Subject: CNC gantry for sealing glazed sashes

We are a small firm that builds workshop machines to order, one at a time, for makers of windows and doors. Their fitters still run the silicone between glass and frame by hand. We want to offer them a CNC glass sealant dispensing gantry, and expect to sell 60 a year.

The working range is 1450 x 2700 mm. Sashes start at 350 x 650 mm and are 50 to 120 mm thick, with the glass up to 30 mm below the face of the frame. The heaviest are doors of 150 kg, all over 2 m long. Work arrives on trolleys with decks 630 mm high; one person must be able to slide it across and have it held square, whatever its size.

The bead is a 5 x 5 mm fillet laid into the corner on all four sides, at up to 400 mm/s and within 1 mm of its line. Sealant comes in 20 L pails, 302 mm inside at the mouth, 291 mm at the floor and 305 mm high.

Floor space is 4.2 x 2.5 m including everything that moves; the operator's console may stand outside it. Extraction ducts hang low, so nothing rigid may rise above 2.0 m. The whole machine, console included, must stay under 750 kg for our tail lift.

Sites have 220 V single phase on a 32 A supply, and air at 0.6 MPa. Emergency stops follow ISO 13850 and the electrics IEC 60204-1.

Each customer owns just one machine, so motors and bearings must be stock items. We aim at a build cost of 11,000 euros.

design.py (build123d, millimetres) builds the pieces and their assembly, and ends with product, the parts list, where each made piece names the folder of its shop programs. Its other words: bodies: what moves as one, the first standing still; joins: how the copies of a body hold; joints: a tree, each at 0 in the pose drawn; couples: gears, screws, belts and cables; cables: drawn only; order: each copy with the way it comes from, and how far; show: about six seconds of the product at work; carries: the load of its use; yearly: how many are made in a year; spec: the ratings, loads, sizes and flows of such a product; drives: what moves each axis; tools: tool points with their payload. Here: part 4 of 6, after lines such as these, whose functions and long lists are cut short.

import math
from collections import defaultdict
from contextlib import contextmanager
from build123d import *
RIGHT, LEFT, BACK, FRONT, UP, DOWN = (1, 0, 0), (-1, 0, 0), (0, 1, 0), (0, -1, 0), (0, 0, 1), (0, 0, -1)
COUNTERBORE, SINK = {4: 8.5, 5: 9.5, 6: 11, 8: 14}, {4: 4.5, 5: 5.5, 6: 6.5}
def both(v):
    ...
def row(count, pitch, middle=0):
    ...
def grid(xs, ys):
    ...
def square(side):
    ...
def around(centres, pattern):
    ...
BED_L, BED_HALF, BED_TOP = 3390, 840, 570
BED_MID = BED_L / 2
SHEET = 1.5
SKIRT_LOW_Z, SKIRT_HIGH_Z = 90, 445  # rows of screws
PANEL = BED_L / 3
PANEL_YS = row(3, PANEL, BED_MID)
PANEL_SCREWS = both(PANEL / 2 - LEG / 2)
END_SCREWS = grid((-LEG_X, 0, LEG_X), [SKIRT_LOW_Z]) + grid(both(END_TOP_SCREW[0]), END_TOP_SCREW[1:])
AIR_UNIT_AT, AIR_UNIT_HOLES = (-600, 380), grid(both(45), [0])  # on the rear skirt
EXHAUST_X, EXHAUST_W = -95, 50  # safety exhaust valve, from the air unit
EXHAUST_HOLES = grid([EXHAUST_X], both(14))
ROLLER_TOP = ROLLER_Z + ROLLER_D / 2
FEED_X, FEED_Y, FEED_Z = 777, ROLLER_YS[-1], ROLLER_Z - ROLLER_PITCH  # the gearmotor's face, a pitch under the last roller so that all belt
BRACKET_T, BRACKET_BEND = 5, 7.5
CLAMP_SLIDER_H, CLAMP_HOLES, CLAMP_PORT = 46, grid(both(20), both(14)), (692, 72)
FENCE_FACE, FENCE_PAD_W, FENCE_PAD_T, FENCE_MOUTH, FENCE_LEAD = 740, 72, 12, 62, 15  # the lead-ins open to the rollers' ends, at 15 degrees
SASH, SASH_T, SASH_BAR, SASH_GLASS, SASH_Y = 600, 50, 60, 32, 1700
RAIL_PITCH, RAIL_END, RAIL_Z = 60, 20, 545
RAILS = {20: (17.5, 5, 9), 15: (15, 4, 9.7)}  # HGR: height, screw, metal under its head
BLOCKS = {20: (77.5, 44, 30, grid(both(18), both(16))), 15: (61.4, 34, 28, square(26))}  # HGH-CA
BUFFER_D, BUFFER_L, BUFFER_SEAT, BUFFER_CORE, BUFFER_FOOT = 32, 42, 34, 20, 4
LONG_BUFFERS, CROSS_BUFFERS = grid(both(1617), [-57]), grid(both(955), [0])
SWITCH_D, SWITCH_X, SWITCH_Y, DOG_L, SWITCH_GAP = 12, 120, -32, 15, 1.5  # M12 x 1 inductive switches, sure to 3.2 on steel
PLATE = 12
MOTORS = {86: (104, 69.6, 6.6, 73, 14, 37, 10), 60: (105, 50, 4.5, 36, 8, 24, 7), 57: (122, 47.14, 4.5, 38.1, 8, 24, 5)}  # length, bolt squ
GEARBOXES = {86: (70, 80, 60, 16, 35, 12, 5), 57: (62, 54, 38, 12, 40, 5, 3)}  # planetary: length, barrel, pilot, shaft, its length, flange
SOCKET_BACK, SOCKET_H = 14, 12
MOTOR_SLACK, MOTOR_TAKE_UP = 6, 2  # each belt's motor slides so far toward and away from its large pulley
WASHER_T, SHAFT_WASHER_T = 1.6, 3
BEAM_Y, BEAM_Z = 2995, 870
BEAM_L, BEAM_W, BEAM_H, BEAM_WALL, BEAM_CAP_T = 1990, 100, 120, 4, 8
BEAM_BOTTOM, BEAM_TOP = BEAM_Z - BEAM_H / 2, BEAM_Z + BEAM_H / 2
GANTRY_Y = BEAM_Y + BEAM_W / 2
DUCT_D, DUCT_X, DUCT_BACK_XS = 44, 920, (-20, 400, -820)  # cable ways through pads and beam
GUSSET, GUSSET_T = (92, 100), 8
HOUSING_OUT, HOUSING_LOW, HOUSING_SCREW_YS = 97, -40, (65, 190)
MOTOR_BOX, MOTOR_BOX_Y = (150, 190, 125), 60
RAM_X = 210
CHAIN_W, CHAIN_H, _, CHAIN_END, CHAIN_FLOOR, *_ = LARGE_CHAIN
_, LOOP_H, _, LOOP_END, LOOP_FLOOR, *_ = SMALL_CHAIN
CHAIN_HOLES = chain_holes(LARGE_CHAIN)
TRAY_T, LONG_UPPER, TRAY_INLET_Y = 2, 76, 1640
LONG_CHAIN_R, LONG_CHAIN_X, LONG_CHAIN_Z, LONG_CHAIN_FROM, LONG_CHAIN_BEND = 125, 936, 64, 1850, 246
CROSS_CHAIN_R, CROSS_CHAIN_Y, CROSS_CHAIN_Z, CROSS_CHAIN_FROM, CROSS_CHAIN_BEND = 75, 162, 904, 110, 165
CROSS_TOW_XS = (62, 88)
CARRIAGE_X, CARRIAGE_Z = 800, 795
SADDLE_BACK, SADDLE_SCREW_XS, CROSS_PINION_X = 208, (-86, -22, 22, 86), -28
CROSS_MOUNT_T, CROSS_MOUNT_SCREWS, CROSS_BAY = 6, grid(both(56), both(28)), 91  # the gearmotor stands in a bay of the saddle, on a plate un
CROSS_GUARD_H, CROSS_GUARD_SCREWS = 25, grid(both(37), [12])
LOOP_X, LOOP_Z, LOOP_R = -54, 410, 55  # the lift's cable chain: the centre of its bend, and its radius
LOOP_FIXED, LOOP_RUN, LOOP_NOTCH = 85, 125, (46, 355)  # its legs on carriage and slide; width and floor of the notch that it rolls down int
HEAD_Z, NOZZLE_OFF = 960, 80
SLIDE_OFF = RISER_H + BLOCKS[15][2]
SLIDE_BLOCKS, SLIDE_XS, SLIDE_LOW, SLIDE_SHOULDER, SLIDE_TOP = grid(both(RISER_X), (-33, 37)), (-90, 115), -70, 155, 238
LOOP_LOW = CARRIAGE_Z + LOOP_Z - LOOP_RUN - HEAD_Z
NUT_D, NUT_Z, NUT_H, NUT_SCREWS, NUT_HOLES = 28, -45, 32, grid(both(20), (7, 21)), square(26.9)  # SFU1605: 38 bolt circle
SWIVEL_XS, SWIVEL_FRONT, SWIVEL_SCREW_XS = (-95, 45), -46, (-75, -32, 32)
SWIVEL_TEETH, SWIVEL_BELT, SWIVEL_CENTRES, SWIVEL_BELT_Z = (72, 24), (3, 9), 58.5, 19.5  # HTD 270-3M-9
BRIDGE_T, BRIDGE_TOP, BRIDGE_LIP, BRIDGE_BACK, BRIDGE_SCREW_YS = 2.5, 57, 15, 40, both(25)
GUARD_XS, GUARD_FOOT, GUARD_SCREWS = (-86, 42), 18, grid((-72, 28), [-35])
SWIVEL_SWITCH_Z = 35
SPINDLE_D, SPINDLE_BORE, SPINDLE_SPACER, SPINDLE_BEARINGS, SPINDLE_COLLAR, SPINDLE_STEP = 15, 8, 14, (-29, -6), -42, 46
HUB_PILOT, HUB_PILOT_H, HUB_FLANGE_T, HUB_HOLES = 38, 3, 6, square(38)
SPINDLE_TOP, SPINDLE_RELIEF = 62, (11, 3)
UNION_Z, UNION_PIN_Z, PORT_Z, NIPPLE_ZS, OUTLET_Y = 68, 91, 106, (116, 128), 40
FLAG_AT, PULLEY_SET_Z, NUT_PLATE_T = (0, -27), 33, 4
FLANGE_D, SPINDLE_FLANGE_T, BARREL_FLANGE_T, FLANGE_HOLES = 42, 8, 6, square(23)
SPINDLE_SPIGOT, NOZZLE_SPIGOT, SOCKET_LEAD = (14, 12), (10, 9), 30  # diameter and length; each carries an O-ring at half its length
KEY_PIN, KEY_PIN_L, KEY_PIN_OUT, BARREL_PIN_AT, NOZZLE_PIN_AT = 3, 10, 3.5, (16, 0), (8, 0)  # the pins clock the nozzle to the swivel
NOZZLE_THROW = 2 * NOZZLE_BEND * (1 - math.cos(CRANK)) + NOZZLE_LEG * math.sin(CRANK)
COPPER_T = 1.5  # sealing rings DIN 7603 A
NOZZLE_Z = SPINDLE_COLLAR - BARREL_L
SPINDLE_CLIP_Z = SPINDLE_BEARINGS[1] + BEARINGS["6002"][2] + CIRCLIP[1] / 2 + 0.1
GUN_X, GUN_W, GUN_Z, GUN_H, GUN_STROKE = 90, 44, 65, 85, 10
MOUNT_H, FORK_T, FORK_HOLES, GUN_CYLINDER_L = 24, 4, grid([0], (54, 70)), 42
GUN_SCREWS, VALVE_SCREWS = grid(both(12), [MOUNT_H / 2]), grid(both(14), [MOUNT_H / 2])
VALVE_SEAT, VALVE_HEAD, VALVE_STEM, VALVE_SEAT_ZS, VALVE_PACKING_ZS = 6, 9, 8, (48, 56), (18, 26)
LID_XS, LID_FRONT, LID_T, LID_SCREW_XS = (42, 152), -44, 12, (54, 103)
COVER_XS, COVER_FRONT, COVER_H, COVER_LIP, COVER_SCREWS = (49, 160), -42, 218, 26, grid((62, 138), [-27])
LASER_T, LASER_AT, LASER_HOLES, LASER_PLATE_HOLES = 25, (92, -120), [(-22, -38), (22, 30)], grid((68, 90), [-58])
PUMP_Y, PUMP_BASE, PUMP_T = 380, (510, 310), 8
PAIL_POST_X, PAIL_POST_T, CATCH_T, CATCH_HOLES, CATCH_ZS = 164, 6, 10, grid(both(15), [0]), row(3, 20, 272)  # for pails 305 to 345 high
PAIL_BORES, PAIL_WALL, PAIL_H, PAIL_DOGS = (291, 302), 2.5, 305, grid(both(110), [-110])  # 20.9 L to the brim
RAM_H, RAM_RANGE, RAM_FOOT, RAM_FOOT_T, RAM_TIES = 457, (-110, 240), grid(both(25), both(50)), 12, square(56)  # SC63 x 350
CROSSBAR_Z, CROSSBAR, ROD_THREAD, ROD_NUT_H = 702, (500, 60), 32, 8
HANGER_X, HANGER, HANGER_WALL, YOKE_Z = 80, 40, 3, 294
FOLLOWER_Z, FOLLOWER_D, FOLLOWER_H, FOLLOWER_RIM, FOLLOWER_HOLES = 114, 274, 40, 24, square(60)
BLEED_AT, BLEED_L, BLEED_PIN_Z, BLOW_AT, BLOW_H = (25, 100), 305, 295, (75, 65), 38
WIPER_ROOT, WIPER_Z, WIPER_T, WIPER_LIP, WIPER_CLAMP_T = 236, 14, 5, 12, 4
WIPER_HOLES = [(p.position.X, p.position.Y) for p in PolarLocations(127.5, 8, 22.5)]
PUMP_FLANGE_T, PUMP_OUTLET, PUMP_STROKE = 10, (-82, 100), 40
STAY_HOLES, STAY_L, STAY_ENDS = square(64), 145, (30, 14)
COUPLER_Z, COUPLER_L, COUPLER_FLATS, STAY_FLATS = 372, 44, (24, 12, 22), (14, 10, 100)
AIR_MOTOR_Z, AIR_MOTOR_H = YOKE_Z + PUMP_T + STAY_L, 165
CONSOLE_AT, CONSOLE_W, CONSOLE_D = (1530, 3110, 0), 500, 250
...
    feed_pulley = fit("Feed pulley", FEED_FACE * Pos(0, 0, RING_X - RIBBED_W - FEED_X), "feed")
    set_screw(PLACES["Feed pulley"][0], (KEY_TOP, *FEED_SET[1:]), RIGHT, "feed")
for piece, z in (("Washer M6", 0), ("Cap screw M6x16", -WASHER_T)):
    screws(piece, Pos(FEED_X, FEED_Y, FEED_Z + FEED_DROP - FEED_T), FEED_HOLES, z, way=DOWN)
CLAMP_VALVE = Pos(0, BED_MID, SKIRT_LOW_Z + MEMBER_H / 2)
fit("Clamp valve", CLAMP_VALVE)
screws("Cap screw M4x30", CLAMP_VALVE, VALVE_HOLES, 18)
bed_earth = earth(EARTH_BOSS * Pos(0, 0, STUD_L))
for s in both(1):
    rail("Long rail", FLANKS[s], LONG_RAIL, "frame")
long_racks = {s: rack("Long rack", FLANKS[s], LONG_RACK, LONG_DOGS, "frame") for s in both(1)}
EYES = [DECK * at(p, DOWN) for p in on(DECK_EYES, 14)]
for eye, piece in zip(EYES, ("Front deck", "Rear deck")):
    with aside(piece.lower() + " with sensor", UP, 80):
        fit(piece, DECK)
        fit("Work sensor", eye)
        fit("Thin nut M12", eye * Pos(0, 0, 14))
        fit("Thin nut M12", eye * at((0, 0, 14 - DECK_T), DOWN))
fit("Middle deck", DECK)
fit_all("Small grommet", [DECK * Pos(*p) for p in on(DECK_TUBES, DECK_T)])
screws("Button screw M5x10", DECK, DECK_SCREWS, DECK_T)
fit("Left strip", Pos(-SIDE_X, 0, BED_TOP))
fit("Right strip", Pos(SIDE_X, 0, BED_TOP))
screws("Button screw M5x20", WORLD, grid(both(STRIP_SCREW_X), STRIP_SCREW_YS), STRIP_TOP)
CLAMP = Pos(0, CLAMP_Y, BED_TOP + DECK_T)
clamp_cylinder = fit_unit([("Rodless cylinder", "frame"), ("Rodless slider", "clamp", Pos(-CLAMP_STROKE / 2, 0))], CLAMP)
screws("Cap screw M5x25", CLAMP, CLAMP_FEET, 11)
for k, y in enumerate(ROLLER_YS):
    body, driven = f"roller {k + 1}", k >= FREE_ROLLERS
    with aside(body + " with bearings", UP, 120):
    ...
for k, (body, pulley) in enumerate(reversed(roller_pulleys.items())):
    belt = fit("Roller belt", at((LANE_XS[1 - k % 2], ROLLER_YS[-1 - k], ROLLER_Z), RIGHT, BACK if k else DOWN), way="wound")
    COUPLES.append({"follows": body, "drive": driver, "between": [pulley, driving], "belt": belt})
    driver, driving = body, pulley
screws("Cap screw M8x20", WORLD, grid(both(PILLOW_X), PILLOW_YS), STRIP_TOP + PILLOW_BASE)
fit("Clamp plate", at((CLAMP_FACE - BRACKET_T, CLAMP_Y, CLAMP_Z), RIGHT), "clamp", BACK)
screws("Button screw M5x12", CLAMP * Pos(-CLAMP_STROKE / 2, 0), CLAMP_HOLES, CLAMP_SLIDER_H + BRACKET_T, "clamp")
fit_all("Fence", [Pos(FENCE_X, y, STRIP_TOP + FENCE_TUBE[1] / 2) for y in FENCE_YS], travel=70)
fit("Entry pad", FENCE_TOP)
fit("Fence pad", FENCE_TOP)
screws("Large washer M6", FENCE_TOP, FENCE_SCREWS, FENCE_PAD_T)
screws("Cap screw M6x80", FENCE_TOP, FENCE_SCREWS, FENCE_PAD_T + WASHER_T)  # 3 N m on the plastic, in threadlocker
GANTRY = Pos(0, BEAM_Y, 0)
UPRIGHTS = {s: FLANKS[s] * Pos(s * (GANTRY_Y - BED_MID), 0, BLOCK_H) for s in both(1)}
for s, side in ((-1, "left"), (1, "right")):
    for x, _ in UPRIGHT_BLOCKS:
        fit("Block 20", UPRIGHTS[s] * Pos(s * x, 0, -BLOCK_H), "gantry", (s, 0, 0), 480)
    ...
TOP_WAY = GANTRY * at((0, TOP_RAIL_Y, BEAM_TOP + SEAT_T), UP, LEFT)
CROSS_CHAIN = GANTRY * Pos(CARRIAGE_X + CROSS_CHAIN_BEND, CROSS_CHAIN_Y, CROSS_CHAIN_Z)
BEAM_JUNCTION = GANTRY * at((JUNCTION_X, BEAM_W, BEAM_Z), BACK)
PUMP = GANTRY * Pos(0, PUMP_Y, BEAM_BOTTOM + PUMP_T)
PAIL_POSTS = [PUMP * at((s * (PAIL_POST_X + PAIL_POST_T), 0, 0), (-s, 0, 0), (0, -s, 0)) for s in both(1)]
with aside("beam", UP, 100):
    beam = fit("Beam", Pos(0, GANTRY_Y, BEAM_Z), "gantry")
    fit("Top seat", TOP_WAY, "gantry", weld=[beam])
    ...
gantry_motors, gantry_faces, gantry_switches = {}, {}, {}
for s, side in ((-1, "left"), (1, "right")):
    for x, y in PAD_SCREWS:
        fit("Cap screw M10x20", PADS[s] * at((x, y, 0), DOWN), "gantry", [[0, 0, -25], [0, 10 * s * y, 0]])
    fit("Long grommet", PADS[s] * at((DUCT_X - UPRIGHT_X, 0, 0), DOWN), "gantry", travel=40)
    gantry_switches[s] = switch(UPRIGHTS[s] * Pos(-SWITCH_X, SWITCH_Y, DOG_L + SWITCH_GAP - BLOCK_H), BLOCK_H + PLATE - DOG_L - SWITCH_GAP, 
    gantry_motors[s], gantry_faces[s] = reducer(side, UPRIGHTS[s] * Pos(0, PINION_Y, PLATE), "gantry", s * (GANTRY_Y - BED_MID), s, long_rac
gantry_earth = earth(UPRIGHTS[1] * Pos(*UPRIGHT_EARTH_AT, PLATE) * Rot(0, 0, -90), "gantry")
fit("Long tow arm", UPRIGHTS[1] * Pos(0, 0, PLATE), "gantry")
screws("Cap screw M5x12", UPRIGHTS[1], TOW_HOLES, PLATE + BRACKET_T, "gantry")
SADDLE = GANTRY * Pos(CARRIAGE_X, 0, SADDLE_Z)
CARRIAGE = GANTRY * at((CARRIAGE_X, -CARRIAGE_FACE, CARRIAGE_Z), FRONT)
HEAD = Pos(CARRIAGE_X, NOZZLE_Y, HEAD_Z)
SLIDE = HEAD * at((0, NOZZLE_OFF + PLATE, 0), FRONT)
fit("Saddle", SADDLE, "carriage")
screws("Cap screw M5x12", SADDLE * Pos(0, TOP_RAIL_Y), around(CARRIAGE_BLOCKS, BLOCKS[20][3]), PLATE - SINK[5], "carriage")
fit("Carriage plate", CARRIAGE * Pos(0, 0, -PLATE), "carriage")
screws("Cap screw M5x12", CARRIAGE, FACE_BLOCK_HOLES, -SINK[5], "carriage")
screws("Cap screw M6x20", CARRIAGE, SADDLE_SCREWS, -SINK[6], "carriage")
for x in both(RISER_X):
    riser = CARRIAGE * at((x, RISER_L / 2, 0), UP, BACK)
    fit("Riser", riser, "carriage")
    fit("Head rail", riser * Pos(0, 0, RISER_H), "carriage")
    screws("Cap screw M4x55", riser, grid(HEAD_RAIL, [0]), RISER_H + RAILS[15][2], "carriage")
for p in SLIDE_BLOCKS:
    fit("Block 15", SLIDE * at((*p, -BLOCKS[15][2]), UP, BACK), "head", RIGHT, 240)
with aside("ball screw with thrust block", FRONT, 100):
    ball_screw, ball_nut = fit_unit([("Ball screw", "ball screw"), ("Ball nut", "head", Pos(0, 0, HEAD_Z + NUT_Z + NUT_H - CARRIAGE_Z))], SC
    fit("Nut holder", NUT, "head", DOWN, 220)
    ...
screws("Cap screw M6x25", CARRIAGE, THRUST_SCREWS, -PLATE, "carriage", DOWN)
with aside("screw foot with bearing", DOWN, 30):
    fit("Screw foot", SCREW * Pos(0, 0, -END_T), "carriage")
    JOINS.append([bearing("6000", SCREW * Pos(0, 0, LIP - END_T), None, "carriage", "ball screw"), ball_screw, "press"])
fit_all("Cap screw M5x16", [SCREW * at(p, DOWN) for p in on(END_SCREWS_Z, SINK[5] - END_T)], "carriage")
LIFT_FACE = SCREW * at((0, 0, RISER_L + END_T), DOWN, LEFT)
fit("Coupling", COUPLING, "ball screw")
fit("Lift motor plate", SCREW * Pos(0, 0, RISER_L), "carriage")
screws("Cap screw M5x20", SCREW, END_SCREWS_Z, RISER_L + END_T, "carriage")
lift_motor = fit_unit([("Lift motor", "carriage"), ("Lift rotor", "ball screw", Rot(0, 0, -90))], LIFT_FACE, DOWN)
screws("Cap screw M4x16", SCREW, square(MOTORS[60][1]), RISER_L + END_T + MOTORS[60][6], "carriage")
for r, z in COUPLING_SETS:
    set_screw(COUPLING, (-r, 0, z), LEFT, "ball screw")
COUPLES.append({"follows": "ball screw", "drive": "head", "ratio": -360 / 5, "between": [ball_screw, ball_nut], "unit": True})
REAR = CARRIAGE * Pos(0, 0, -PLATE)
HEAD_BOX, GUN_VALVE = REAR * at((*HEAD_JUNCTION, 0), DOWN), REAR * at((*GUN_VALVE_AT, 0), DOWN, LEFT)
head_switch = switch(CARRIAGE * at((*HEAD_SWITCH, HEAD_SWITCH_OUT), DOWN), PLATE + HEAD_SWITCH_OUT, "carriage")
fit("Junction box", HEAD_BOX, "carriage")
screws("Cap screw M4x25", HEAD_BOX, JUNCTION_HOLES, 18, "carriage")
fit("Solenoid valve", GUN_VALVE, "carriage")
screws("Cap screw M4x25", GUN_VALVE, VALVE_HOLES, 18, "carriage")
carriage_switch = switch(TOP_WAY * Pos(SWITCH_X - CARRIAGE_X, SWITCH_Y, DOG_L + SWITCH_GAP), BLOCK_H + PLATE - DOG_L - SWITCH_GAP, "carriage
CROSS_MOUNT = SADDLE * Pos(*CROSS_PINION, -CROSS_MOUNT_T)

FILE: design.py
CROSS_FACE, CROSS_MESH = SADDLE * at((*CROSS_PINION, 0), DOWN, LEFT), mesh_angle(-CARRIAGE_X - CROSS_PINION_X)
with aside("cross drive", BACK, 170):
    fit("Cross mount", CROSS_MOUNT, "carriage")
    carriage_motor = gearmotor("Gearmotor", CROSS_FACE, "carriage", "cross pinion", "cross motor", GEARBOXES[86][6], 90 - CROSS_MESH, DOWN)
    screws("Button screw M6x16", CROSS_MOUNT, square(MOTORS[86][1]), 0, "carriage", DOWN)
    pinion_on(SADDLE * at((*CROSS_PINION, PLATE), UP, BACK) * Rot(0, 0, CROSS_MESH), "carriage", "cross pinion", -1, cross_rack)
    fit("Cross guard", CROSS_MOUNT * Pos(0, 0, -CROSS_GUARD_H), "carriage", DOWN)
    screws("Cap screw M4x30", CROSS_MOUNT, CROSS_GUARD_SCREWS, -CROSS_GUARD_H, "carriage", DOWN)
for piece, z in (("Large washer M6", PLATE), ("Cap screw M6x20", PLATE + WASHER_T)):
    screws(piece, SADDLE * Pos(*CROSS_PINION), CROSS_MOUNT_SCREWS, z, "carriage")
fit("Cross tow arm", SADDLE * at((0, SADDLE_BACK + BRACKET_T, 0), FRONT), "carriage", DOWN, 100)
screws("Cap screw M5x12", PLACES["Cross tow arm"][0], grid(CROSS_TOW_XS, [PLATE / 2]), 0, "carriage", DOWN)

# Slide, swivel and gun
GUN, NOZZLE = HEAD * Pos(GUN_X, 0, GUN_Z), HEAD * Pos(0, 0, NOZZLE_Z)
SWIVEL_FACE = HEAD * at((-SWIVEL_CENTRES, 0, BRIDGE_TOP), DOWN, BACK)
joint("swivel", "hinge", "head", HEAD, range=[-180, 180])
joint("swivel motor", "hinge", "head", SWIVEL_FACE, DOWN)
joint("needle", "slide", "head", GUN, range=[0, GUN_STROKE])
with aside("slide", FRONT, 60):
    fit("Slide plate", SLIDE, "head")
    fit("Swivel plate", HEAD, "head", FRONT)
    fit("Valve mount", GUN, "head", FRONT)
    screws("Cap screw M6x20", SLIDE, SLIDE_BACK_SCREWS, SINK[6], "head", DOWN)
    fit("Union fork", HEAD * Pos(0, 0, GUN_Z + MOUNT_H), "head")
    screws("Cap screw M4x12", GUN, FORK_HOLES, MOUNT_H + FORK_T, "head")
screws("Cap screw M4x12", SLIDE, around(SLIDE_BLOCKS, BLOCKS[15][3]), PLATE - SINK[4], "head")
screws("Cap screw M5x16", SLIDE * Pos(0, NUT_Z), NUT_SCREWS, PLATE - SINK[5], "head")
fit_unit([("Lift chain bend", "carriage"), ("Lift chain run", "head")], CARRIAGE * at((LOOP_X, LOOP_Z, SLIDE_OFF + PLATE + LOOP_H), DOWN, BACK), RIGHT, 130)
screws("Button screw M4x12", REAR, loop_holes(LOOP_Z - LOOP_FIXED), -LOOP_FLOOR, "carriage", DOWN)
screws("Button screw M4x12", SLIDE, loop_holes(LOOP_LOW), PLATE + LOOP_FLOOR, "head")
with aside("spindle in its hub", DOWN, 110):
    hub = fit("Spindle hub", HEAD, "head")
    rings = [bearing("6002", HEAD * Pos(0, 0, SPINDLE_BEARINGS[0]), hub, "head", "swivel")]
    fit("Outer spacer", HEAD * Pos(0, 0, SPINDLE_BEARINGS[1] - SPINDLE_SPACER), "head")
    fit("Inner spacer", HEAD * Pos(0, 0, SPINDLE_BEARINGS[1] - SPINDLE_SPACER), "swivel")
    rings.append(bearing("6002", HEAD * Pos(0, 0, SPINDLE_BEARINGS[1]), hub, "head", "swivel"))
    spindle = fit("Spindle", HEAD, "swivel", DOWN, 140, press=rings)
    fit("Circlip", HEAD * Pos(0, 0, SPINDLE_CLIP_Z - 0.5), "swivel", travel=110, snap=[spindle])
screws("Cap screw M4x16", HEAD, HUB_HOLES, -HUB_FLANGE_T, "head", DOWN)
spindle_pulley = fit("Spindle pulley", HEAD * Pos(0, 0, SWIVEL_BELT_Z), "swivel", travel=100)
set_screw(HEAD, (SPINDLE_FLAT[0], 0, PULLEY_SET_Z), RIGHT, "swivel")
screws("Cap screw M4x8", HEAD, [FLAG_AT], SWIVEL_BELT_Z + 10, "swivel")  # home flag
belt = fit("Swivel belt", HEAD * at((0, 0, SWIVEL_BELT_Z), UP, BACK), "head", travel=100)
fit("Belt guard", HEAD * Pos(0, 0, PLATE), "head", FRONT)
screws("Button screw M4x10", HEAD, GUARD_SCREWS, PLATE + SHEET, "head")
with aside("bridge with switch", UP, 110):
    fit("Motor bridge", HEAD * at((0, 0, BRIDGE_TOP), DOWN), "head")
    swivel_switch = switch(HEAD * Pos(*FLAG_AT, SWIVEL_SWITCH_Z), BRIDGE_TOP - SWIVEL_SWITCH_Z, "head")
    fit("Thin nut M12", HEAD * at((*FLAG_AT, BRIDGE_TOP - BRIDGE_T), DOWN), "head")
    fit("Nut plate", SWIVEL_FACE * Pos(0, 0, BRIDGE_T), "head")
with aside("swivel motor with pulley", path=[[MOTOR_SLACK, 0, 0], [0, 0, 45], [0, -120, 0]]):
    swivel_motor = gearmotor("Swivel motor", SWIVEL_FACE, "head", "swivel motor", "swivel rotor", GEARBOXES[57][6])
    small_at = HEAD * at((-SWIVEL_CENTRES, 0, SWIVEL_BELT_Z), UP, BACK)
    swivel_pulley = fit("Swivel pulley", small_at, "swivel motor", DOWN)
    set_screw(small_at, (GEARBOXES[57][3] / 2 - 0.5, 0, PULLEY_SET_Z - SWIVEL_BELT_Z), RIGHT, "swivel motor")
screws("Cap screw M4x12", SWIVEL_FACE, square(MOTORS[57][1]), -MOTORS[57][6], "head", DOWN)
COUPLES.append({"follows": "swivel motor", "drive": "swivel", "between": [swivel_pulley, spindle_pulley], "belt": belt})
fit("Barrel seal", HEAD * Pos(0, 0, SPINDLE_COLLAR - SPINDLE_SPIGOT[1] / 2), "swivel", DOWN, 20)
with aside("barrel with pins", DOWN, 30):
    barrel = fit("Gun barrel", HEAD * Pos(0, 0, SPINDLE_COLLAR), "swivel")
    fit("Key pin", HEAD * Pos(*BARREL_PIN_AT, SPINDLE_COLLAR - BARREL_FLANGE_T), "swivel", press=[barrel])
    fit("Key pin", NOZZLE * Pos(*NOZZLE_PIN_AT, -KEY_PIN_OUT), "swivel", DOWN, press=[barrel])
screws("Cap screw M4x12", HEAD, FLANGE_HOLES, SPINDLE_COLLAR - BARREL_FLANGE_T, "swivel", DOWN)
with aside("nozzle in its holder", DOWN, 30):
    holder = fit("Nozzle holder", NOZZLE, "swivel")
    fit("Nozzle", NOZZLE, "swivel", DOWN, 30, braze=[holder])
    fit("Nozzle seal", NOZZLE * Pos(0, 0, NOZZLE_SPIGOT[1] / 2), "swivel", travel=20)
fit("Nozzle nut", NOZZLE, "swivel", [[0, 0, -15], [-NOZZLE_THROW / 2, 0, -6], [0, 0, -50]])
fit("Port seal", HEAD * Pos(0, 0, SPINDLE_TOP), "swivel", travel=30)
fit_unit([("Union", "head"), ("Union shaft", "swivel"), ("Union seal", "head", Pos(0, 0, UNION_SEAL_ZS[0]))], HEAD)
gun_cylinder = fit_unit([("Gun cylinder", "head"), ("Needle", "needle"), ("Valve body", "head"), ("Valve seat", "head"),
                         ("Needle seal", "head", Pos(0, 0, VALVE_PACKING_ZS[0]))], GUN, FRONT, 100)[:2]
screws("Cap screw M5x55", GUN * at(z=FRONT), VALVE_SCREWS, GUN_W / 2, "head")
fit("Link hose", HEAD * at(x=(GUN_X, OUTLET_Y, 0)), "head")
LASER = SLIDE * Pos(*LASER_AT, PLATE + BRACKET_T)
fit("Sensor bracket", LASER * Pos(0, 0, -BRACKET_T), "head")
screws("Cap screw M4x12", SLIDE, LASER_PLATE_HOLES, PLATE + BRACKET_T, "head")
fit("Laser sensor", LASER, "head")
screws("Cap screw M4x30", LASER, LASER_HOLES, LASER_T, "head")
fit("Head lid", HEAD * Pos(0, 0, SLIDE_TOP), "head")
screws("Cap screw M5x20", HEAD, grid(LID_SCREW_XS, [NOZZLE_OFF + PLATE / 2]), SLIDE_TOP + LID_T, "head")
fit("Inlet seal", GUN * Pos(0, 0, GUN_H), "head", FRONT)
fit("Hose swivel", GUN * Pos(0, 0, GUN_H + COPPER_T), "head", travel=125)
with aside("cover with nuts", FRONT, 130):
    cover = fit("Valve cover", HEAD * at((0, COVER_FRONT, SLIDE_TOP), BACK), "head")
    for p in on(COVER_SCREWS, SLIDE_TOP - SHEET):
        fit("Clinch nut", HEAD * at(p, DOWN), "head", press=[cover])
screws("Cap screw M4x16", HEAD, COVER_SCREWS, SLIDE_TOP + LID_T, "head")
for x, way in zip(SWIVEL_XS, (LEFT, RIGHT)):
    screws("Button screw M4x10", HEAD * at((x, 0, PLATE / 2), way), grid(BRIDGE_SCREW_YS, [0]), BRIDGE_T, "head")

# The ram pump, on the shelf behind the beam
FOLLOWER = PUMP * Pos(0, 0, FOLLOWER_Z)
LOWER = FOLLOWER * Pos(0, 0, FOLLOWER_H)
AIR_SET = PUMP * Pos(RAM_X, 0, RAM_H)
joint("ram", "slide", "gantry", PUMP, range=list(RAM_RANGE))
joint("plunger", "slide", "ram", LOWER, range=row(2, PUMP_STROKE))
# The pail slides in from behind against two dogs, and under two catches that are set to its lowest rib
fit_all("Dog", [PUMP * Pos(*p) for p in PAIL_DOGS], "gantry")
screws("Cap screw M5x16", PUMP, PAIL_DOGS, RAILS[20][2], "gantry")
for post in PAIL_POSTS:
    fit("Pail catch", post * Pos(0, CATCH_ZS[0], PAIL_POST_T), "gantry")
    screws("Cap screw M5x10", PLACES["Pail catch"][-1], CATCH_HOLES, CATCH_T - SINK[5], "gantry")
rams = [fit_unit([("Ram cylinder", "gantry"), ("Ram rod", "ram"), ("Ram barrel", "gantry", Pos(0, 0, 45))], PUMP * Pos(x, 0)) for x in both(RAM_X)]
screws("Cap screw M8x20", PUMP, RAM_FEET, RAM_FOOT_T, "gantry")
fit_all("Thin nut M16", [PUMP * Pos(x, 0, CROSSBAR_Z - ROD_NUT_H) for x in both(RAM_X)], "ram", travel=40)
fit("Pump air set", AIR_SET, "gantry", RIGHT)
screws("Cap screw M8x16", AIR_SET, RAM_TIES[2:], 4, "gantry")
fit("Pail", PUMP, "gantry", BACK, 350, rests=[pump_base])
with aside("pump in its hanger", UP, 650):
    crossbar = fit("Crossbar", PUMP * Pos(0, 0, CROSSBAR_Z), "ram")
    hangers = [fit("Hanger", PUMP * Pos(x, 0, CROSSBAR_Z - HANGER_L / 2), "ram", DOWN, weld=[crossbar]) for x in both(HANGER_X)]
    for s, hanger in zip(both(1), hangers):
        fit("Gusset", PUMP * at((s * (HANGER_X + HANGER / 2), -s * GUSSET_T / 2, CROSSBAR_Z), (0, s, 0), (s, 0, 0)), "ram", weld=[crossbar, hanger])
    fit("Yoke", PUMP * Pos(0, 0, YOKE_Z), "ram", DOWN, weld=hangers)
    fit_unit([("Pump housing", "ram"), ("Pump gland", "ram"), ("Pump check", "ram"), ("Pump plunger", "plunger")], LOWER, DOWN, 120)
    fit("Pump coupler", PUMP * Pos(0, 0, COUPLER_Z), "plunger")
    with aside("air motor on its rods", path=[[0, 0, 76], [0, 200, 0]]):
        air_motor = fit_unit([("Air motor", "ram"), ("Air motor piston", "plunger")], PUMP * Pos(0, 0, AIR_MOTOR_Z))
        fit_all("Support rod", [PUMP * Pos(*p) for p in on(STAY_HOLES, YOKE_Z + PUMP_T)], "ram", DOWN)
    for x, y in STAY_HOLES:
        fit("Nut M10", PUMP * at((x, y, YOKE_Z - PUMP_FLANGE_T), DOWN), "ram", [[0, 0, -15], [3 * x, 3 * y, 0]])
    with aside("follower with wiper", DOWN, 60):
        fit("Follower", FOLLOWER, "ram")
        fit("Wiper ring", FOLLOWER * Pos(0, 0, WIPER_Z), "ram")
        fit("Wiper clamp", FOLLOWER * Pos(0, 0, WIPER_Z + 0.85 * WIPER_T), "ram")
        screws("Cap screw M5x16", PLACES["Wiper clamp"][0], WIPER_HOLES, WIPER_CLAMP_T, "ram")
    for x, y in FOLLOWER_HOLES:
        fit("Hex bolt M10x25", LOWER * Pos(x, y, PUMP_FLANGE_T), "ram", [[0, 0, 28], [5 * x, 5 * y, 0]])
    fit("Blow valve", FOLLOWER * Pos(*BLOW_AT, FOLLOWER_RIM), "ram", [[0, 0, 30], [0, 120, 0]])  # air under the follower frees it from the pail
    with aside("bleed stick with handle", path=[[0, 0, 45], [0, 120, 0]]):
        stick = fit("Bleed stick", FOLLOWER * Pos(*BLEED_AT, FOLLOWER_RIM), "ram")
        fit("Bleed handle", PLACES["Bleed stick"][0] * at((-30, 0, BLEED_PIN_Z), RIGHT), "ram", press=[stick])
fit_all("Dome nut", [PUMP * Pos(x, 0, CROSSBAR_Z + PUMP_T) for x in both(RAM_X)], "ram")

# Buffers, covers, skirts and chains
for frame, points, body in ((FLANKS[-1], LONG_BUFFERS, "frame"), (FLANKS[1], LONG_BUFFERS, "frame"), (TOP_WAY, CROSS_BUFFERS, "gantry")):
    for p in points:
        fit("Buffer" if body == "frame" else "Cross buffer", frame * Pos(*p, BUFFER_FOOT), body, glue=[fit("Buffer post", frame * Pos(*p), body)])
    screws("Cap screw M8x45", frame, points, BUFFER_SEAT, body)
for s in both(1):
    for y in PANEL_YS:
        panel = at((s * BED_HALF, y, 0), (s, 0, 0), (0, s, 0))
        fit("Side skirt", panel, way=[[3 * s, 0, 0], [0, -1500 if y < BED_MID else 2400, 0]])
        with_tray = s > 0 and y > PANEL
        if with_tray:
            fit("Long tray", Pos(BED_HALF + SHEET, y, LONG_CHAIN_Z - TRAY_T), way=RIGHT)
        screws("Button screw M6x12", panel, grid(PANEL_SCREWS, [SKIRT_HIGH_Z]), SHEET)
        screws(f"Button screw M6x{16 if with_tray else 12}", panel, grid(PANEL_SCREWS, [SKIRT_LOW_Z]), SHEET + TRAY_T * with_tray)
fit("Tray grommet", at((LONG_CHAIN_X, TRAY_INLET_Y, LONG_CHAIN_Z)))
FRONT_SKIRT, REAR_SKIRT = at((0, -SHEET, 0), BACK, LEFT), at((0, BED_L + SHEET, 0), FRONT)
AIR_UNIT = REAR_SKIRT * at((*AIR_UNIT_AT, 0), DOWN, LEFT)
fit("Front skirt", FRONT_SKIRT, way=DOWN)
with aside("rear skirt with air unit", BACK, 60):
    fit("Rear skirt", REAR_SKIRT)
    fit("Air unit", AIR_UNIT)
    fit("Exhaust valve", AIR_UNIT)
    screws("Button screw M5x10", AIR_UNIT, AIR_UNIT_HOLES + EXHAUST_HOLES, -SHEET, way=DOWN)
for frame in (FRONT_SKIRT, REAR_SKIRT):
    screws("Button screw M6x12", frame, END_SCREWS, 0, way=DOWN)
bed_stop = stop_station(BED_STOP, "frame")
LONG_CHAIN = at((LONG_CHAIN_X, GANTRY_Y + LONG_CHAIN_BEND, LONG_CHAIN_Z), UP, BACK)
LONG_RUN, CROSS_RUN = GANTRY_Y + LONG_CHAIN_BEND - LONG_CHAIN_FROM, CARRIAGE_X + CROSS_CHAIN_BEND - CROSS_CHAIN_FROM
for name, frame, radius, run, upper, base, body in (
    ("Long", LONG_CHAIN, LONG_CHAIN_R, LONG_RUN, LONG_UPPER, "frame", "gantry"),
    ("Cross", CROSS_CHAIN, CROSS_CHAIN_R, CROSS_RUN, CHAIN_END, "gantry", "carriage"),
):
    fit_unit([(name + " chain run", base), (name + " chain bend", body)], frame, RIGHT, run)
    fixed, towed = frame * Pos(-run, 0), frame * Pos(-upper, 0, 2 * radius)
    screws("Cap screw M5x16", fixed, CHAIN_HOLES, CHAIN_FLOOR, base)
    screws("Nut M5", fixed, CHAIN_HOLES, -TRAY_T, base, DOWN)
    screws("Cap screw M5x18", towed, CHAIN_HOLES, CHAIN_FLOOR, body)
    for p in on(CHAIN_HOLES[::-1], -BRACKET_T):
        fit("Nut M5", towed * at(p, DOWN), body, [[0, 0, -20], [100 * v for v in heading(frame, FRONT)]])
for s, side in ((-1, "left"), (1, "right")):
    wall = UPRIGHTS[s] * at((0, 0, HOUSING_OUT), DOWN, LEFT)
    with aside(side + " cover", path=[[18 * s, 0, 0], [0, 0, -12], [200 * s, 0, 0]]):
        housing = fit("Drive housing", wall, "gantry")
        fit("Motor box", wall * Pos(0, MOTOR_BOX_Y, -MOTOR_BOX[2]), "gantry", DOWN, weld=[housing])
        fit("Pulley box", wall * Pos(0, HOUSING_LOW), "gantry", FRONT, weld=[housing])
    for mouth, out in HOUSING_SCREWS:
        fit("Button screw M5x10", UPRIGHTS[s] * at(mouth + out * SHEET, out), "gantry", travel=15)

# Console
CONSOLE = Pos(*CONSOLE_AT)
CABINET = CONSOLE * at(z=BACK, x=LEFT)
DESK = CONSOLE * Pos(0, 0, CONSOLE_BROW) * Rot(DESK_TILT, 0, 0)
DESK_PANEL = DESK * Pos(0, 0, DESK_D + DESK_T)
GEAR = CABINET * Pos(0, 0, SHEET + STUD_L + BACKPLATE_T)
DOOR = CABINET * Pos(0, 0, CONSOLE_D)
ISOLATOR = CONSOLE * at((CONSOLE_W / 2, *ISOLATOR_AT), RIGHT)
FLOOR_BOSS, DOOR_BOSS = CONSOLE * Pos(*CONSOLE_EARTH_AT, CONSOLE_FLOOR + CONSOLE_FLOOR_T), DOOR * at((*DOOR_EARTH_AT, 0), DOWN, LEFT)

with aside("console", RIGHT, 100):
    cabinet = fit("Cabinet", CABINET)
    for p in BACKPLATE_STUDS:
        fit("Weld boss", CABINET * Pos(*p, SHEET), travel=260, weld=[cabinet])
    floor = fit("Cabinet floor", CONSOLE * Pos(0, 0, CONSOLE_FLOOR), way=DOWN, weld=[cabinet])
    fit("Weld boss", FLOOR_BOSS, way=BACK, travel=260, weld=[floor])
    for s in both(1):
        fit("Outrigger", CONSOLE * at((s * OUTRIGGER_X, 0, CONSOLE_FLOOR - OUTRIGGER[1] * (s > 0)), (0, 0, s), (s, 0, 0)), way=(0, 0, -s), weld=[floor])
    fit("Cabinet roof", CONSOLE * Pos(0, 0, CONSOLE_ROOF), weld=[cabinet])
    back = fit("Desk back", DESK, weld=[cabinet])
    rim = fit("Desk rim", DESK * at((0, 0, DESK_D / 2), BACK), way=FRONT, weld=[back])
    arch = fit("Desk arch", DESK * Pos(0, DESK_H + DESK_ARCH - ARCH_R, DESK_D / 2) * Rot(0, 0, ARCH_ANGLE / 2) * at((0, ARCH_R, 0), FRONT), way=BACK, weld=[back])
    with aside("desk face with nuts", heading(DESK), 60):
        desk_face = fit("Desk face", DESK * Pos(0, 0, DESK_D - DESK_T), weld=[rim, arch])
        for p in on(DESK_SCREWS, DESK_D - DESK_T):
            fit("Clinch nut", DESK * at(p, DOWN), press=[desk_face])
    for x, y in DOOR_SCREWS + POST_SCREWS:
        fit("Clinch nut", DOOR * at((x, y, -SHEET), DOWN), way=[[0, -5, 0], [x / 4, 0, 0], [0, 60, 0]], press=[cabinet])
    fit_all("Nut M10", [CONSOLE * at(p, DOWN) for p in on(CONSOLE_FEET, CONSOLE_FLOOR - OUTRIGGER[1])], way=RIGHT, travel=80)
    fit_all("Levelling foot", [CONSOLE * Pos(*p) for p in CONSOLE_FEET], way=DOWN, travel=40)
    fit("Floor duct", CONSOLE * at((-OUTRIGGER_X, 0, CONSOLE_FLOOR - OUTRIGGER[1]), DOWN, LEFT))
    screws("Button screw M6x10", PLACES["Floor duct"][0], FLOOR_DUCT_HOLES, TRAY_T)
    for p in CONSOLE_DUCTS:
        fit("Loom gland", CONSOLE * at((*p, CONSOLE_FLOOR), DOWN))
        fit("Loom gland nut", CONSOLE * Pos(*p, CONSOLE_FLOOR + CONSOLE_FLOOR_T), way=[[0, 0, 15], [0, 200, 0]])
    fit("Mains gland", CONSOLE * at((*MAINS_AT, CONSOLE_FLOOR), DOWN))
    fit("Gland nut", CONSOLE * Pos(*MAINS_AT, CONSOLE_FLOOR + CONSOLE_FLOOR_T), way=[[0, 0, 15], [0, 150, 0]])
    console_earth = earth(FLOOR_BOSS * Pos(0, 0, STUD_L))
    with aside("wired backplate", BACK, 260):
        fit("Backplate", GEAR * Pos(0, 0, -BACKPLATE_T))
        for name, (_, _, _, places) in DEVICES.items():
            fit_all(name, [GEAR * Pos(*p) for p in places], travel=130)
            screws("Cap screw M4x8", GEAR, device_holes(name), 3)
        fit_all("Pillar", [GEAR * Pos(*p) for p in around([BOARD_AT], BOARD_HOLES)])
        fit("Output board", GEAR * Pos(*BOARD_AT, PILLAR_L), travel=130)
        screws("Cap screw M3x8", GEAR * Pos(*BOARD_AT), BOARD_HOLES, PILLAR_L + BOARD_T)
    screws("Cap screw M6x16", GEAR, BACKPLATE_STUDS, 0)
    fit("Isolator", ISOLATOR)
    fit("Button nut", ISOLATOR * at((0, 0, -SHEET), DOWN))
    with aside("panel with screen", heading(DESK), 60):
        fit("Desk panel", DESK * Pos(0, 0, DESK_D))
        fit_unit([("Touch screen", "frame"), ("Screen glass", "frame")], DESK_PANEL * Pos(*SCREEN_AT))
        screws("Cap screw M4x8", DESK_PANEL * Pos(*SCREEN_AT), SCREEN_HOLES, -DESK_T, way=DOWN)
        for piece, p in (("Start button", START_AT), ("Stop button", STOP_AT), ("Reset button", RESET_AT)):
            fit(piece, DESK_PANEL * Pos(*p))
            fit("Button nut", DESK_PANEL * at((*p, -DESK_T), DOWN))
    screws("Button screw M4x10", DESK_PANEL, DESK_SCREWS, 0)
    with aside("door with fan", BACK, 60):
        door = fit("Cabinet door", DOOR)
        fit("Weld boss", DOOR_BOSS, weld=[door])
        for p in on(LEAF_SCREWS, 0):
            fit("Clinch nut", DOOR * at(p, DOWN), press=[door])
        for y in HINGE_YS:
            fit_unit([("Hinge leaf", "frame"), ("Hinge post", "frame")], DOOR * Pos(HINGE_X, y))
        screws("Button screw M4x10", DOOR, LEAF_SCREWS, SHEET + HINGE_T)
        door_earth = earth(DOOR_BOSS * Pos(0, 0, STUD_L))
        fit("Fan", DOOR * Pos(*FAN_AT, -25), way=DOWN)
        screws("Button screw M4x10", DOOR * Pos(*FAN_AT), FAN_HOLES, SHEET)
    screws("Button screw M4x10", DOOR, POST_SCREWS, SHEET + HINGE_T)
    screws("Button screw M4x10", DOOR, DOOR_SCREWS, SHEET)

# The work: a glazed sash that lies on the rollers, against the fences
SASH_X = FENCE_FACE - SASH / 2
fit_unit([("Sash frame", "sash"), ("Sash gasket", "sash"), ("Sash glass", "sash")], Pos(SASH_X, SASH_Y, ROLLER_TOP))
joint("sash", "slide", "frame", Pos(SASH_X, SASH_Y, ROLLER_TOP), BACK, range=[0, BED_L - SASH_Y + SASH], loose=True)


# ---------------------------------------------------------------- cables and hoses
CABLES = []


def beside(trunk, u, v, across=(RIGHT, BACK)):
    """The corners of the cable that lies at place u, v of a loom along the trunk."""
    here = trunk[0][1] + (Vector(across[0]) * u + Vector(across[1]) * v) * LOOM_PITCH
    ways = [(b[1] - a[1]).normalized() for a, b in zip(trunk, trunk[1:])]
    corners = [(trunk[0][0], here, trunk[0][2])]
    for (body, corner, radius), way, onward in zip(trunk[1:], ways, ways[1:] + ways[-1:]):
        here += way * ((corner - here).dot(way + onward) / way.dot(way + onward))
        corners.append((body, here, radius))
    return corners


def cable(d, *parts, finish="black rubber"):
    """A cable through its corners, each rounded off."""
    corners = [corner for part in parts for corner in part]
    spans = [b[1] - a[1] for a, b in zip(corners, corners[1:])]
    ways = [span.normalized() for span in spans]
    turns = [0, *(math.radians(a.get_angle(b)) for a, b in zip(ways, ways[1:])), 0]
    cuts = [radius * math.tan(turn / 2) for (_, _, radius), turn in zip(corners, turns)]
    through = [(*corners[0][:2], ways[0])]
    for k, (body, corner, radius) in enumerate(corners):
        if turns[k] > 0.01:
            cut = cuts[k] * min(1, spans[k - 1].length / (cuts[k - 1] + cuts[k]), spans[k].length / (cuts[k] + cuts[k + 1]))
            crown = corner + (ways[k] - ways[k - 1]).normalized() * cut * math.tan(turns[k] / 4)
            through += [(body, corner - ways[k - 1] * cut, ways[k - 1]), *[(body, crown, ways[k - 1] + ways[k])] * (radius > 50), (body, corner + ways[k] * cut, ways[k])]
        elif k:
            through.append((body, corner, ways[k - 1]))
    kept = [b for a, b in zip([None] + through, through) if not a or (b[1] - a[1]).length > 0.5]
    CABLES.append({"d": d, "finish": finish, "through": [[body, [round(v, 1) for v in p], [round(v, 3) for v in way.normalized()]] for body, p, way in kept]})


def terminal(name, k=0, top=False, x=0, out=135):
    _, h, deep, places = DEVICES[name]
    u, v = places[k][0] + x, places[k][1] + (h / 2 - 7) * (1 if top else -1)
    return via("frame", GEAR, (u, v, deep - 15), (u, v, out))


def board_terminal(x, y, out):
    side, z = math.copysign(1, y), PILLAR_L + BOARD_T + 5
    return via("frame", GEAR * Pos(*BOARD_AT), (x, y + 5 * side, z), (x, y + 30 * side, z), (x, y + 30 * side, out))


def socket(body, face, size, out=35, behind=0):
    z = SOCKET_BACK - MOTORS[size][0] - behind
    return via(body, face, (0, size / 2 + SOCKET_H + out, z), (0, size / 2 + SOCKET_H, z))


def port(body, box_at, k, out=30):
    return via(body, box_at * Pos(*JUNCTION_PORTS[k]), (0, 0, 28 + out), (0, 0, 28))


def lead(body, sensor, out=20):
    return via(body, sensor, (0, 0, SWITCH_L), (0, 0, SWITCH_L + out))


AIR, SIGNAL, EARTH = "blue plastic", "grey rubber", "green rubber"
long_low, cross_low = LONG_CHAIN_Z + CHAIN_H / 2, CROSS_CHAIN_Z + CHAIN_H / 2
TO_BEAM = (
    via("frame", CONSOLE * Pos(*CONSOLE_DUCTS[0]), (0, 0, 300), (0, 0, 16))
    + via("frame", Pos(LONG_CHAIN_X, 0), (0, CONSOLE_AT[1] + CONSOLE_DUCTS[0][1], 16), (0, TRAY_INLET_Y, 16))  # under the floor duct and the chain's tray
    + via("frame", Pos(LONG_CHAIN_X, 0), (0, TRAY_INLET_Y, 112), (0, 1710, 112), (0, 1800, long_low), (0, LONG_CHAIN_FROM + CHAIN_END, long_low))
    + via("gantry", LONG_CHAIN, *[(LONG_CHAIN_R, 0, CHAIN_H / 2 + z) for z in (0, 2 * LONG_CHAIN_R)], radius=LONG_CHAIN_R + LOOM_PITCH)
    + via("gantry", Pos(LONG_CHAIN_X, GANTRY_Y), (0, 125, long_low + 2 * LONG_CHAIN_R))
    + via("gantry", Pos(DUCT_X, GANTRY_Y), (0, 125, 590), (0, 0, 725), (0, 0, BEAM_BOTTOM))
)
ALONG_BEAM = via("gantry", Pos(0, GANTRY_Y, BEAM_Z), (DUCT_X, 0, 0), (DUCT_BACK_XS[1] + 120, 0, 0))
TO_CARRIAGE = (
    via("gantry", GANTRY * Pos(DUCT_BACK_XS[0], 0), (0, BEAM_W / 2, BEAM_Z), (0, CROSS_CHAIN_Y, BEAM_Z), (0, CROSS_CHAIN_Y, cross_low))
    + via("gantry", GANTRY, (CROSS_CHAIN_FROM + CHAIN_END, CROSS_CHAIN_Y, cross_low))
    + via("carriage", CROSS_CHAIN, *[(CROSS_CHAIN_R, 0, CHAIN_H / 2 + z) for z in (0, 2 * CROSS_CHAIN_R)], radius=CROSS_CHAIN_R + LOOM_PITCH)
    + via("carriage", CROSS_CHAIN, (-CHAIN_END - 40, 0, CHAIN_H / 2 + 2 * CROSS_CHAIN_R))
)
TO_SLIDE = (
    via("carriage", REAR, (LOOP_X, LOOP_Z - LOOP_FIXED - 10, -LOOP_H / 2))
    + via("carriage", REAR, *[(LOOP_X, LOOP_Z + LOOP_R, z - LOOP_H / 2) for z in (0, 2 * LOOP_R)], radius=LOOP_R + LOOM_PITCH)
    + via("head", SLIDE, *[(LOOP_X, LOOP_LOW + y, PLATE + LOOP_H / 2) for y in (LOOP_END, -10)])
)
LOOM = TO_BEAM + ALONG_BEAM + TO_CARRIAGE
PUMP_DUCT, STOP_DUCT = (GANTRY * Pos(x, 0, BEAM_Z) for x in DUCT_BACK_XS[1:])
AIR_OUT = AIR_UNIT * Pos(EXHAUST_X - EXHAUST_W / 2, 0, 25)

# Motor cables, each with its encoder pairs; the lift's has the brake pair too
cable(8, terminal("Stepper drive", 0, out=157), beside(TO_BEAM, 1, 1)[:-2], via("gantry", UPRIGHTS[1], (30, 128, 55)), socket("gantry", gantry_faces[1], 86))
cable(8, terminal("Stepper drive", 1, out=157), beside(TO_BEAM + ALONG_BEAM, 1, 0),
      via("gantry", Pos(0, GANTRY_Y), (200, -25, BEAM_Z - 30), (-DUCT_X, 0, BEAM_Z - 20), (-DUCT_X, 0, 675)), socket("gantry", gantry_faces[-1], 86))
cable(8, terminal("Stepper drive", 2, out=157), beside(LOOM, 0, 1), via("carriage", SADDLE, (25, 185, 140)), socket("carriage", CROSS_FACE, 86, behind=GEARBOXES[86][0]))
cable(8, terminal("Stepper drive", 3, out=157), beside(LOOM, 0, 0), via("carriage", SADDLE, (0, CROSS_CHAIN_Y, 220)), socket("carriage", LIFT_FACE, 60, 70))
cable(8, terminal("Stepper drive", 4, out=157), beside(LOOM, 0, -1), via("carriage", SADDLE, (50, CROSS_CHAIN_Y, 105), (50, 35, 85), (LOOP_X + 35, 35, 85)),
      via("carriage", REAR, (LOOP_X, 258, -LOOP_H / 2)), beside(TO_SLIDE, 0, 0),
      via("head", HEAD, (LOOP_X, NOZZLE_OFF - LOOP_H / 2, 70), (-16, 32, 70), (-16, 32, 150)), socket("head", SWIVEL_FACE, 57, behind=GEARBOXES[57][0]))
# Signals and air to the beam and the head
cable(4, terminal("Safety relay", x=7, out=165), via("frame", GEAR, (30, 340, 165)), beside(TO_BEAM + ALONG_BEAM, -1.75, 0),
      via("gantry", STOP_DUCT, (1100, 20, 25), (0, 20, 0), (0, BEAM_W + 40, 0)), beam_stop, finish="yellow rubber")
cable(6, terminal("Controller", x=40, out=148), beside(LOOM, -1, 0), via("carriage", SADDLE, (40, 120, 150)), port("carriage", HEAD_BOX, 2, 50), finish=SIGNAL)
cable(6, terminal("Controller", x=55, out=148), beside(TO_BEAM + ALONG_BEAM, -1, 1), via("gantry", PUMP_DUCT, (8, 68, 6), (8, 170, 6)),
      port("gantry", BEAM_JUNCTION, 2, 45), finish=SIGNAL)
cable(8, via("frame", AIR_OUT, (0, 8, 0), (-60, 8, 0)), via("frame", WORLD, (-400, BED_L + 30, 12), (LONG_CHAIN_X, BED_L + 30, 12)),
      beside(TO_BEAM + ALONG_BEAM, -1, -1)[2:],
      via("gantry", PUMP_DUCT, (-8, 68, -6), (-8, 240, -6)), via("gantry", AIR_SET, (170, 90, -160), (100, 90, -30), (100, 25, -30)), finish=AIR)
cable(6, via("gantry", AIR_SET, (85, 25, -35), (85, 65, -35), (85, 65, -330), (85, -165, -400), (-170, -165, -400)),
      via("gantry", GANTRY, (30, CROSS_CHAIN_Y, 900)), beside(LOOM, 1, -1)[-5:],
      via("carriage", SADDLE, (25, 110, 125)), via("carriage", GUN_VALVE, (0, 0, 65), (0, 0, 28)), finish=AIR)
for s in both(1):
    cable(4, lead("gantry", gantry_switches[s], 50), via("gantry", UPRIGHTS[s], (-SWITCH_X, 50, 79), (-10, 185, 57), (-10, BEAM_Z - RAIL_Z + 25, 57)),
          via("gantry", PUMP_DUCT, (60 * s, 72, 20), (4 * s, 72, 13), (4 * s, 150, 13)), port("gantry", BEAM_JUNCTION, (s + 1) // 2), finish=SIGNAL)
cable(4, via("gantry", PUMP * Pos(RAM_X, 0), (36, 36, 70), (90, 36, 70)), port("gantry", BEAM_JUNCTION, 4, 110), finish=SIGNAL)
cable(4, via("gantry", AIR_SET, (100, 25, -10), (100, 60, -10), (150, 60, -390)), port("gantry", BEAM_JUNCTION, 5, 120), finish=SIGNAL)
cable(4, lead("carriage", carriage_switch, 30), via("carriage", SADDLE, (-50, 40, 150)), port("carriage", HEAD_BOX, 0, 45), finish=SIGNAL)
cable(4, lead("carriage", head_switch, 22), via("carriage", REAR, (30, 320, -80)), port("carriage", HEAD_BOX, 3, 45), finish=SIGNAL)
cable(4, via("carriage", GUN_VALVE, (-50, 0, 28), (-50, 0, 60)), port("carriage", HEAD_BOX, 1), finish=SIGNAL)
cable(4, port("carriage", HEAD_BOX, 4, 40)[::-1], via("carriage", REAR, (-25, 280, -60), (LOOP_X + LOOM_PITCH, 280, -14)), beside(TO_SLIDE, 1, 0.35),
      via("head", HEAD, (LOOP_X + LOOM_PITCH, 66, 85), (-24, 40, 85), (-23, -10, 125), radius=15), lead("head", swivel_switch, 48)[::-1])
cable(4, port("carriage", HEAD_BOX, 5, 30)[::-1], via("carriage", REAR, (-40, 272, -60), (LOOP_X - LOOM_PITCH, 272, -14)), beside(TO_SLIDE, -1, 0.35),
      via("head", HEAD, (LOOP_X - LOOM_PITCH, 62, 20)), via("head", LASER, (12, 140, 14), (12, 50, 14)))
for u, z in zip((1, -1), GUN_PORTS):
    cable(4, via("carriage", GUN_VALVE, (10 * u, 0, 28), (10 * u, 0, 52)),
          via("carriage", REAR, (-15, 284 + 4 * u, -45), (LOOP_X + u * LOOM_PITCH, 284 + 4 * u, -9)), beside(TO_SLIDE, u, -0.2),
          via("head", GUN, (LOOP_X + u * LOOM_PITCH - GUN_X, 71, z), (0, 71, z), (0, 32, z)))
# Air to the ram and the air motor, and the PTFE-lined sealant hose
ROUND_PAIL = [(RAM_X + 55, 90), (RAM_X + 55, -158), (-RAM_X - 55, -158), (-RAM_X - 55, 105)]
for k, z in enumerate(RAM_PORTS):
    for x in both(RAM_X):
        cable(6, via("gantry", AIR_SET, (56 + 12 * k, 25, -22 + x / 20), (56 + 12 * k, 85 + 12 * k, -22 + x / 20)),
              via("gantry", PUMP, *on(ROUND_PAIL, 25 + 10 * k) * (x < 0), (x, 105, z), (x, 51.5, z)))
cable(8, via("gantry", AIR_SET, (85, 25, -12), (85, 130, -12), (50, 130, -135), radius=45),  # hangs in a loop for the ram's stroke
      via("ram", PUMP, (130, 130, RAM_H - 135), (110, 100, CROSSBAR_Z - 15), (0, 58, CROSSBAR_Z - 15), (0, 58, AIR_MOTOR_Z + 130), radius=45))
cable(6, via("gantry", AIR_SET, (72, 25, -6), (72, 150, -6), (40, 150, -125), radius=40),  # blow-off air, in a like loop
      via("ram", PUMP, (140, 150, RAM_H - 125), (120, 125, CROSSBAR_Z - 60), (*BLOW_AT, CROSSBAR_Z - 60), (*BLOW_AT, FOLLOWER_Z + FOLLOWER_RIM + BLOW_H), radius=35))
hose_end = point(GUN, 0, 0, GUN_H + COPPER_T + SWIVEL_H) + ELBOW_WAY * ELBOW_L
CABLES.append({"d": 22, "finish": "black rubber", "through": [
    ["ram", list(point(LOWER, 0, PUMP_OUTLET[0], PUMP_OUTLET[1] + 70)), UP], ["ram", [5, BEAM_Y + 290, 1330], [0.08, -0.1, 1]],
    ["gantry", [350, BEAM_Y + 60, 1690], [1, -0.6, 0.05]], ["head", list(hose_end), list(-ELBOW_WAY)]]})
# In the bed: roller motor, clamp valve, work sensors, stop button, pressure switch, exhaust valve and earth
TO_BED = via("frame", CONSOLE * Pos(*CONSOLE_DUCTS[1]), (0, 0, 140), (0, 0, 16)) + via("frame", Pos(0, CONSOLE_AT[1] + CONSOLE_DUCTS[1][1]), (1180, 0, 16), (1110, 0, 46), (620, 0, 46))

cable(8, terminal("Stepper drive", 5, out=170), via("frame", GEAR, (110, 280, 150)), beside(TO_BED, 0, 0), via("frame", WORLD, (560, FEED_Y + 180, 46)),
      socket("frame", FEED_FACE, 86, 100, GEARBOXES[86][0]))
for k, s in ((3, -1), (4, 1)):
    cable(4, board_terminal(*BOARD_OUTPUTS[k], 125), beside(TO_BED, 4 - k, k - 3),
          via("frame", CLAMP_VALVE * Pos(50 * s, 0), (0, 200, -60), (0, 80, 70), (0, 0, 70), (0, 0, 28)), finish=SIGNAL)
for k, eye in enumerate(EYES):
    cable(4, terminal("Controller", x=15 * k, out=140), via("frame", GEAR, (60 + 8 * k, 280, 140)), beside(TO_BED, k, -1),
          lead("frame", eye, 495)[::-1], finish=SIGNAL)
cable(5, terminal("Safety relay", out=130), via("frame", GEAR, (120, 280, 130)), beside(TO_BED, -1, 0),
      via("frame", WORLD, (660, 165, 45), (BED_HALF + 20, 165, 45), (BED_HALF + 20, 0, 45), (BED_HALF + 20, 0, 520)), bed_stop, finish="yellow rubber")
cable(4, terminal("Controller", x=-15, out=140), via("frame", GEAR, (52, 280, 140)), beside(TO_BED, 1, 1),
      via("frame", AIR_UNIT, (50, -335, -160), (50, -335, 25), (50, -22, 25)), finish=SIGNAL)
cable(4, terminal("Safety relay", x=-7, out=136), via("frame", GEAR, (128, 280, 136)), beside(TO_BED, -1, -1),
      via("frame", AIR_UNIT * Pos(EXHAUST_X, 0), (0, -335, -160), (0, -335, 80), (0, 45, 80), (0, 45, 40)), finish="yellow rubber")
cable(4, terminal("Terminal strip", x=60, out=95), beside(TO_BED, -1, 1), via("frame", EARTH_BOSS, (0, 250, -60)), bed_earth, finish=EARTH)
cable(8, via("frame", AIR_OUT, (0, -8, 0), (-40, -8, 0), (-40, -350, 0)),
      via("frame", CLAMP_VALVE, (-440, 1500, -80), (0, 300, -80), (0, 120, 90), (0, 0, 90), (0, 0, 28)), finish=AIR)
for s in both(1):
    x, y = s * CLAMP_PORT[0], CLAMP_PORT[1]
    cable(6, via("frame", CLAMP_VALVE, (10 * s, 0, 28), (10 * s, 0, 150)), via("frame", CLAMP, (60 * s, y, -32), (x, y, -32), (x, y, 24), (x, 43.5, 24), radius=20), finish=AIR)
cable(12, via("frame", AIR_UNIT, (70, 0, 25), (130, 0, 25), (130, -374, 25), (130, -374, 200), radius=40), finish=AIR)  # from the shop's air
# In the console
cable(4, terminal("Terminal strip", x=72, out=95), console_earth, finish=EARTH)
cable(4, terminal("Terminal strip", top=True, x=60, out=205), via("frame", DOOR, (-60, 430, -22), (DOOR_EARTH_AT[0], 430, -22)), door_earth, finish=EARTH)
cable(4, terminal("Terminal strip", top=True, x=45, out=80), via("frame", GEAR, (30, 340, 80), (10, 340, 148)), beside(TO_BEAM, 1, -1)[:-2], via("gantry", UPRIGHTS[1], (60, 125, 28)), gantry_earth, finish=EARTH)
cable(11, via("frame", CONSOLE * Pos(*MAINS_AT), (0, 330, 6), (0, 0, 6), (0, 0, 208), radius=35), terminal("Terminal strip", x=85, out=90)[::-1])
for d, start, end in (
    (8, terminal("Terminal strip", top=True, x=-85, out=185), via("frame", ISOLATOR, (0, 0, -85), (0, 0, -42))),
    (8, via("frame", ISOLATOR, (10, 0, -32), (45, 0, -32)), terminal("Breaker", top=True, out=195)[::-1]),
    (8, terminal("Breaker", out=110), terminal("Contactor", 1, x=8, out=110)[::-1]),
    (8, terminal("Contactor", 1, True, -10, 112), terminal("Contactor", out=112)[::-1]),
    (6, terminal("Breaker", x=-10, out=100), terminal("Control breaker", top=True, out=100)[::-1]),
    (6, terminal("Control breaker", out=108), via("frame", GEAR, (40, 300, 118)) + terminal("Control supply", out=125)[::-1]),
    *[(6, terminal("Contactor", top=True, x=10 * k - 10, out=125 + 8 * k), terminal("Drive breaker", k, True, out=125 + 8 * k)[::-1]) for k in (0, 1)],
    *[(6, terminal("Drive breaker", k, out=190 + 8 * k), terminal("Drive supply", k, out=190 + 8 * k)[::-1]) for k in (0, 1)],
    *[(5, terminal("Drive supply", k // 3, True, 15 * (k % 3 - 1), 125), terminal("Stepper drive", k, x=16, out=125)[::-1]) for k in range(6)],
    *[(4, terminal("Controller", top=True, x=x, out=110), terminal("Stepper drive", k, True, out=110)[::-1]) for k, x in enumerate(row(6, 16, -25))],
    (4, terminal("Control supply", top=True, x=-12, out=120), terminal("Controller", x=-60, out=120)[::-1]),
    (4, terminal("Control supply", top=True, x=12, out=122), terminal("Safety relay", x=-14, out=122)[::-1]),
    (4, terminal("Control supply", top=True, out=180), via("frame", DOOR * Pos(*FAN_AT), (0, 110, -12), (0, 60, -12))),
    *[(4, terminal("Safety relay", x=18 - 5 * k, out=118 + 6 * k), terminal("Contactor", k, True, 14, 118 + 6 * k)[::-1]) for k in (0, 1)],  # coil and mirror contact
    (4, terminal("Safety relay", top=True, x=-7, out=130), terminal("Controller", top=True, x=25, out=130)[::-1]),  # tells it of a stop
    (4, terminal("Safety relay", top=True, x=-14, out=122), board_terminal(*BOARD_INLETS[1], 122)[::-1]),
    (4, terminal("Controller", top=True, x=65, out=90), board_terminal(*BOARD_INLETS[0], 90)[::-1]),
    (4, board_terminal(*BOARD_OUTPUTS[2], 105), terminal("Stepper drive", 3, x=-16, out=105)[::-1]),
    *[(4, board_terminal(*BOARD_OUTPUTS[k], 85 + 8 * k), terminal("Controller", x=62 - 15 * k, out=85 + 8 * k)[::-1]) for k in (0, 1)],
):
    cable(d, start, end, finish=SIGNAL)
for start, (x, y), deep in (
    (terminal("Controller", top=True, x=35, out=140), SCREEN_AT, 32), (terminal("Controller", top=True, x=50, out=146), START_AT, 42),
    (terminal("Safety relay", top=True, out=140), STOP_AT, 42), (terminal("Safety relay", top=True, x=10, out=146), RESET_AT, 42),
):
    cable(4, start, via("frame", GEAR, (-x, 880, 140)),
          via("frame", DESK, (x - 20, 70, -40), (x - 20, 70, 10), (x, y, 10), (x, y, DESK_D + DESK_T - deep)), finish=SIGNAL)


def copies(piece, shape):
    return [place * shape for place in PLACES[piece]]


if __name__ == "__main__":
    assembly = Compound(children=[
        *copies("Left member", make_left_member()),  # Left member
        *copies("Long seat", make_long_seat()),  # Long seat
        *copies("Member cap", make_member_cap()),  # Member cap
        *copies("Leg cap", make_leg_cap()),  # Leg cap
        *copies("Leg", make_leg()),  # Leg
        *copies("Foot", make_foot()),  # Foot
        *copies("Sill", make_sill()),  # Sill
        *copies("Tie", make_tie()),  # Tie
        *copies("Cross member", make_cross_member()),  # Cross member
        *copies("Right member", make_right_member()),  # Right member
        *copies("Weld boss", make_weld_boss()),  # Weld boss
        *copies("Stop post", make_stop_post()),  # Stop post
        *copies("Rivet nut M6", make_rivet_nut(6)),  # Rivet nut M6
        *copies("Rivet nut M5", make_rivet_nut(5)),  # Rivet nut M5
        *copies("Rivet nut M4", make_rivet_nut(4)),  # Rivet nut M4
        *copies("Bearing 6002 outer", make_outer_ring("6002")),  # Bearing 6002 outer
        *copies("Bearing 6002 inner", make_inner_ring("6002")),  # Bearing 6002 inner
        *copies("Circlip", make_circlip()),  # Circlip
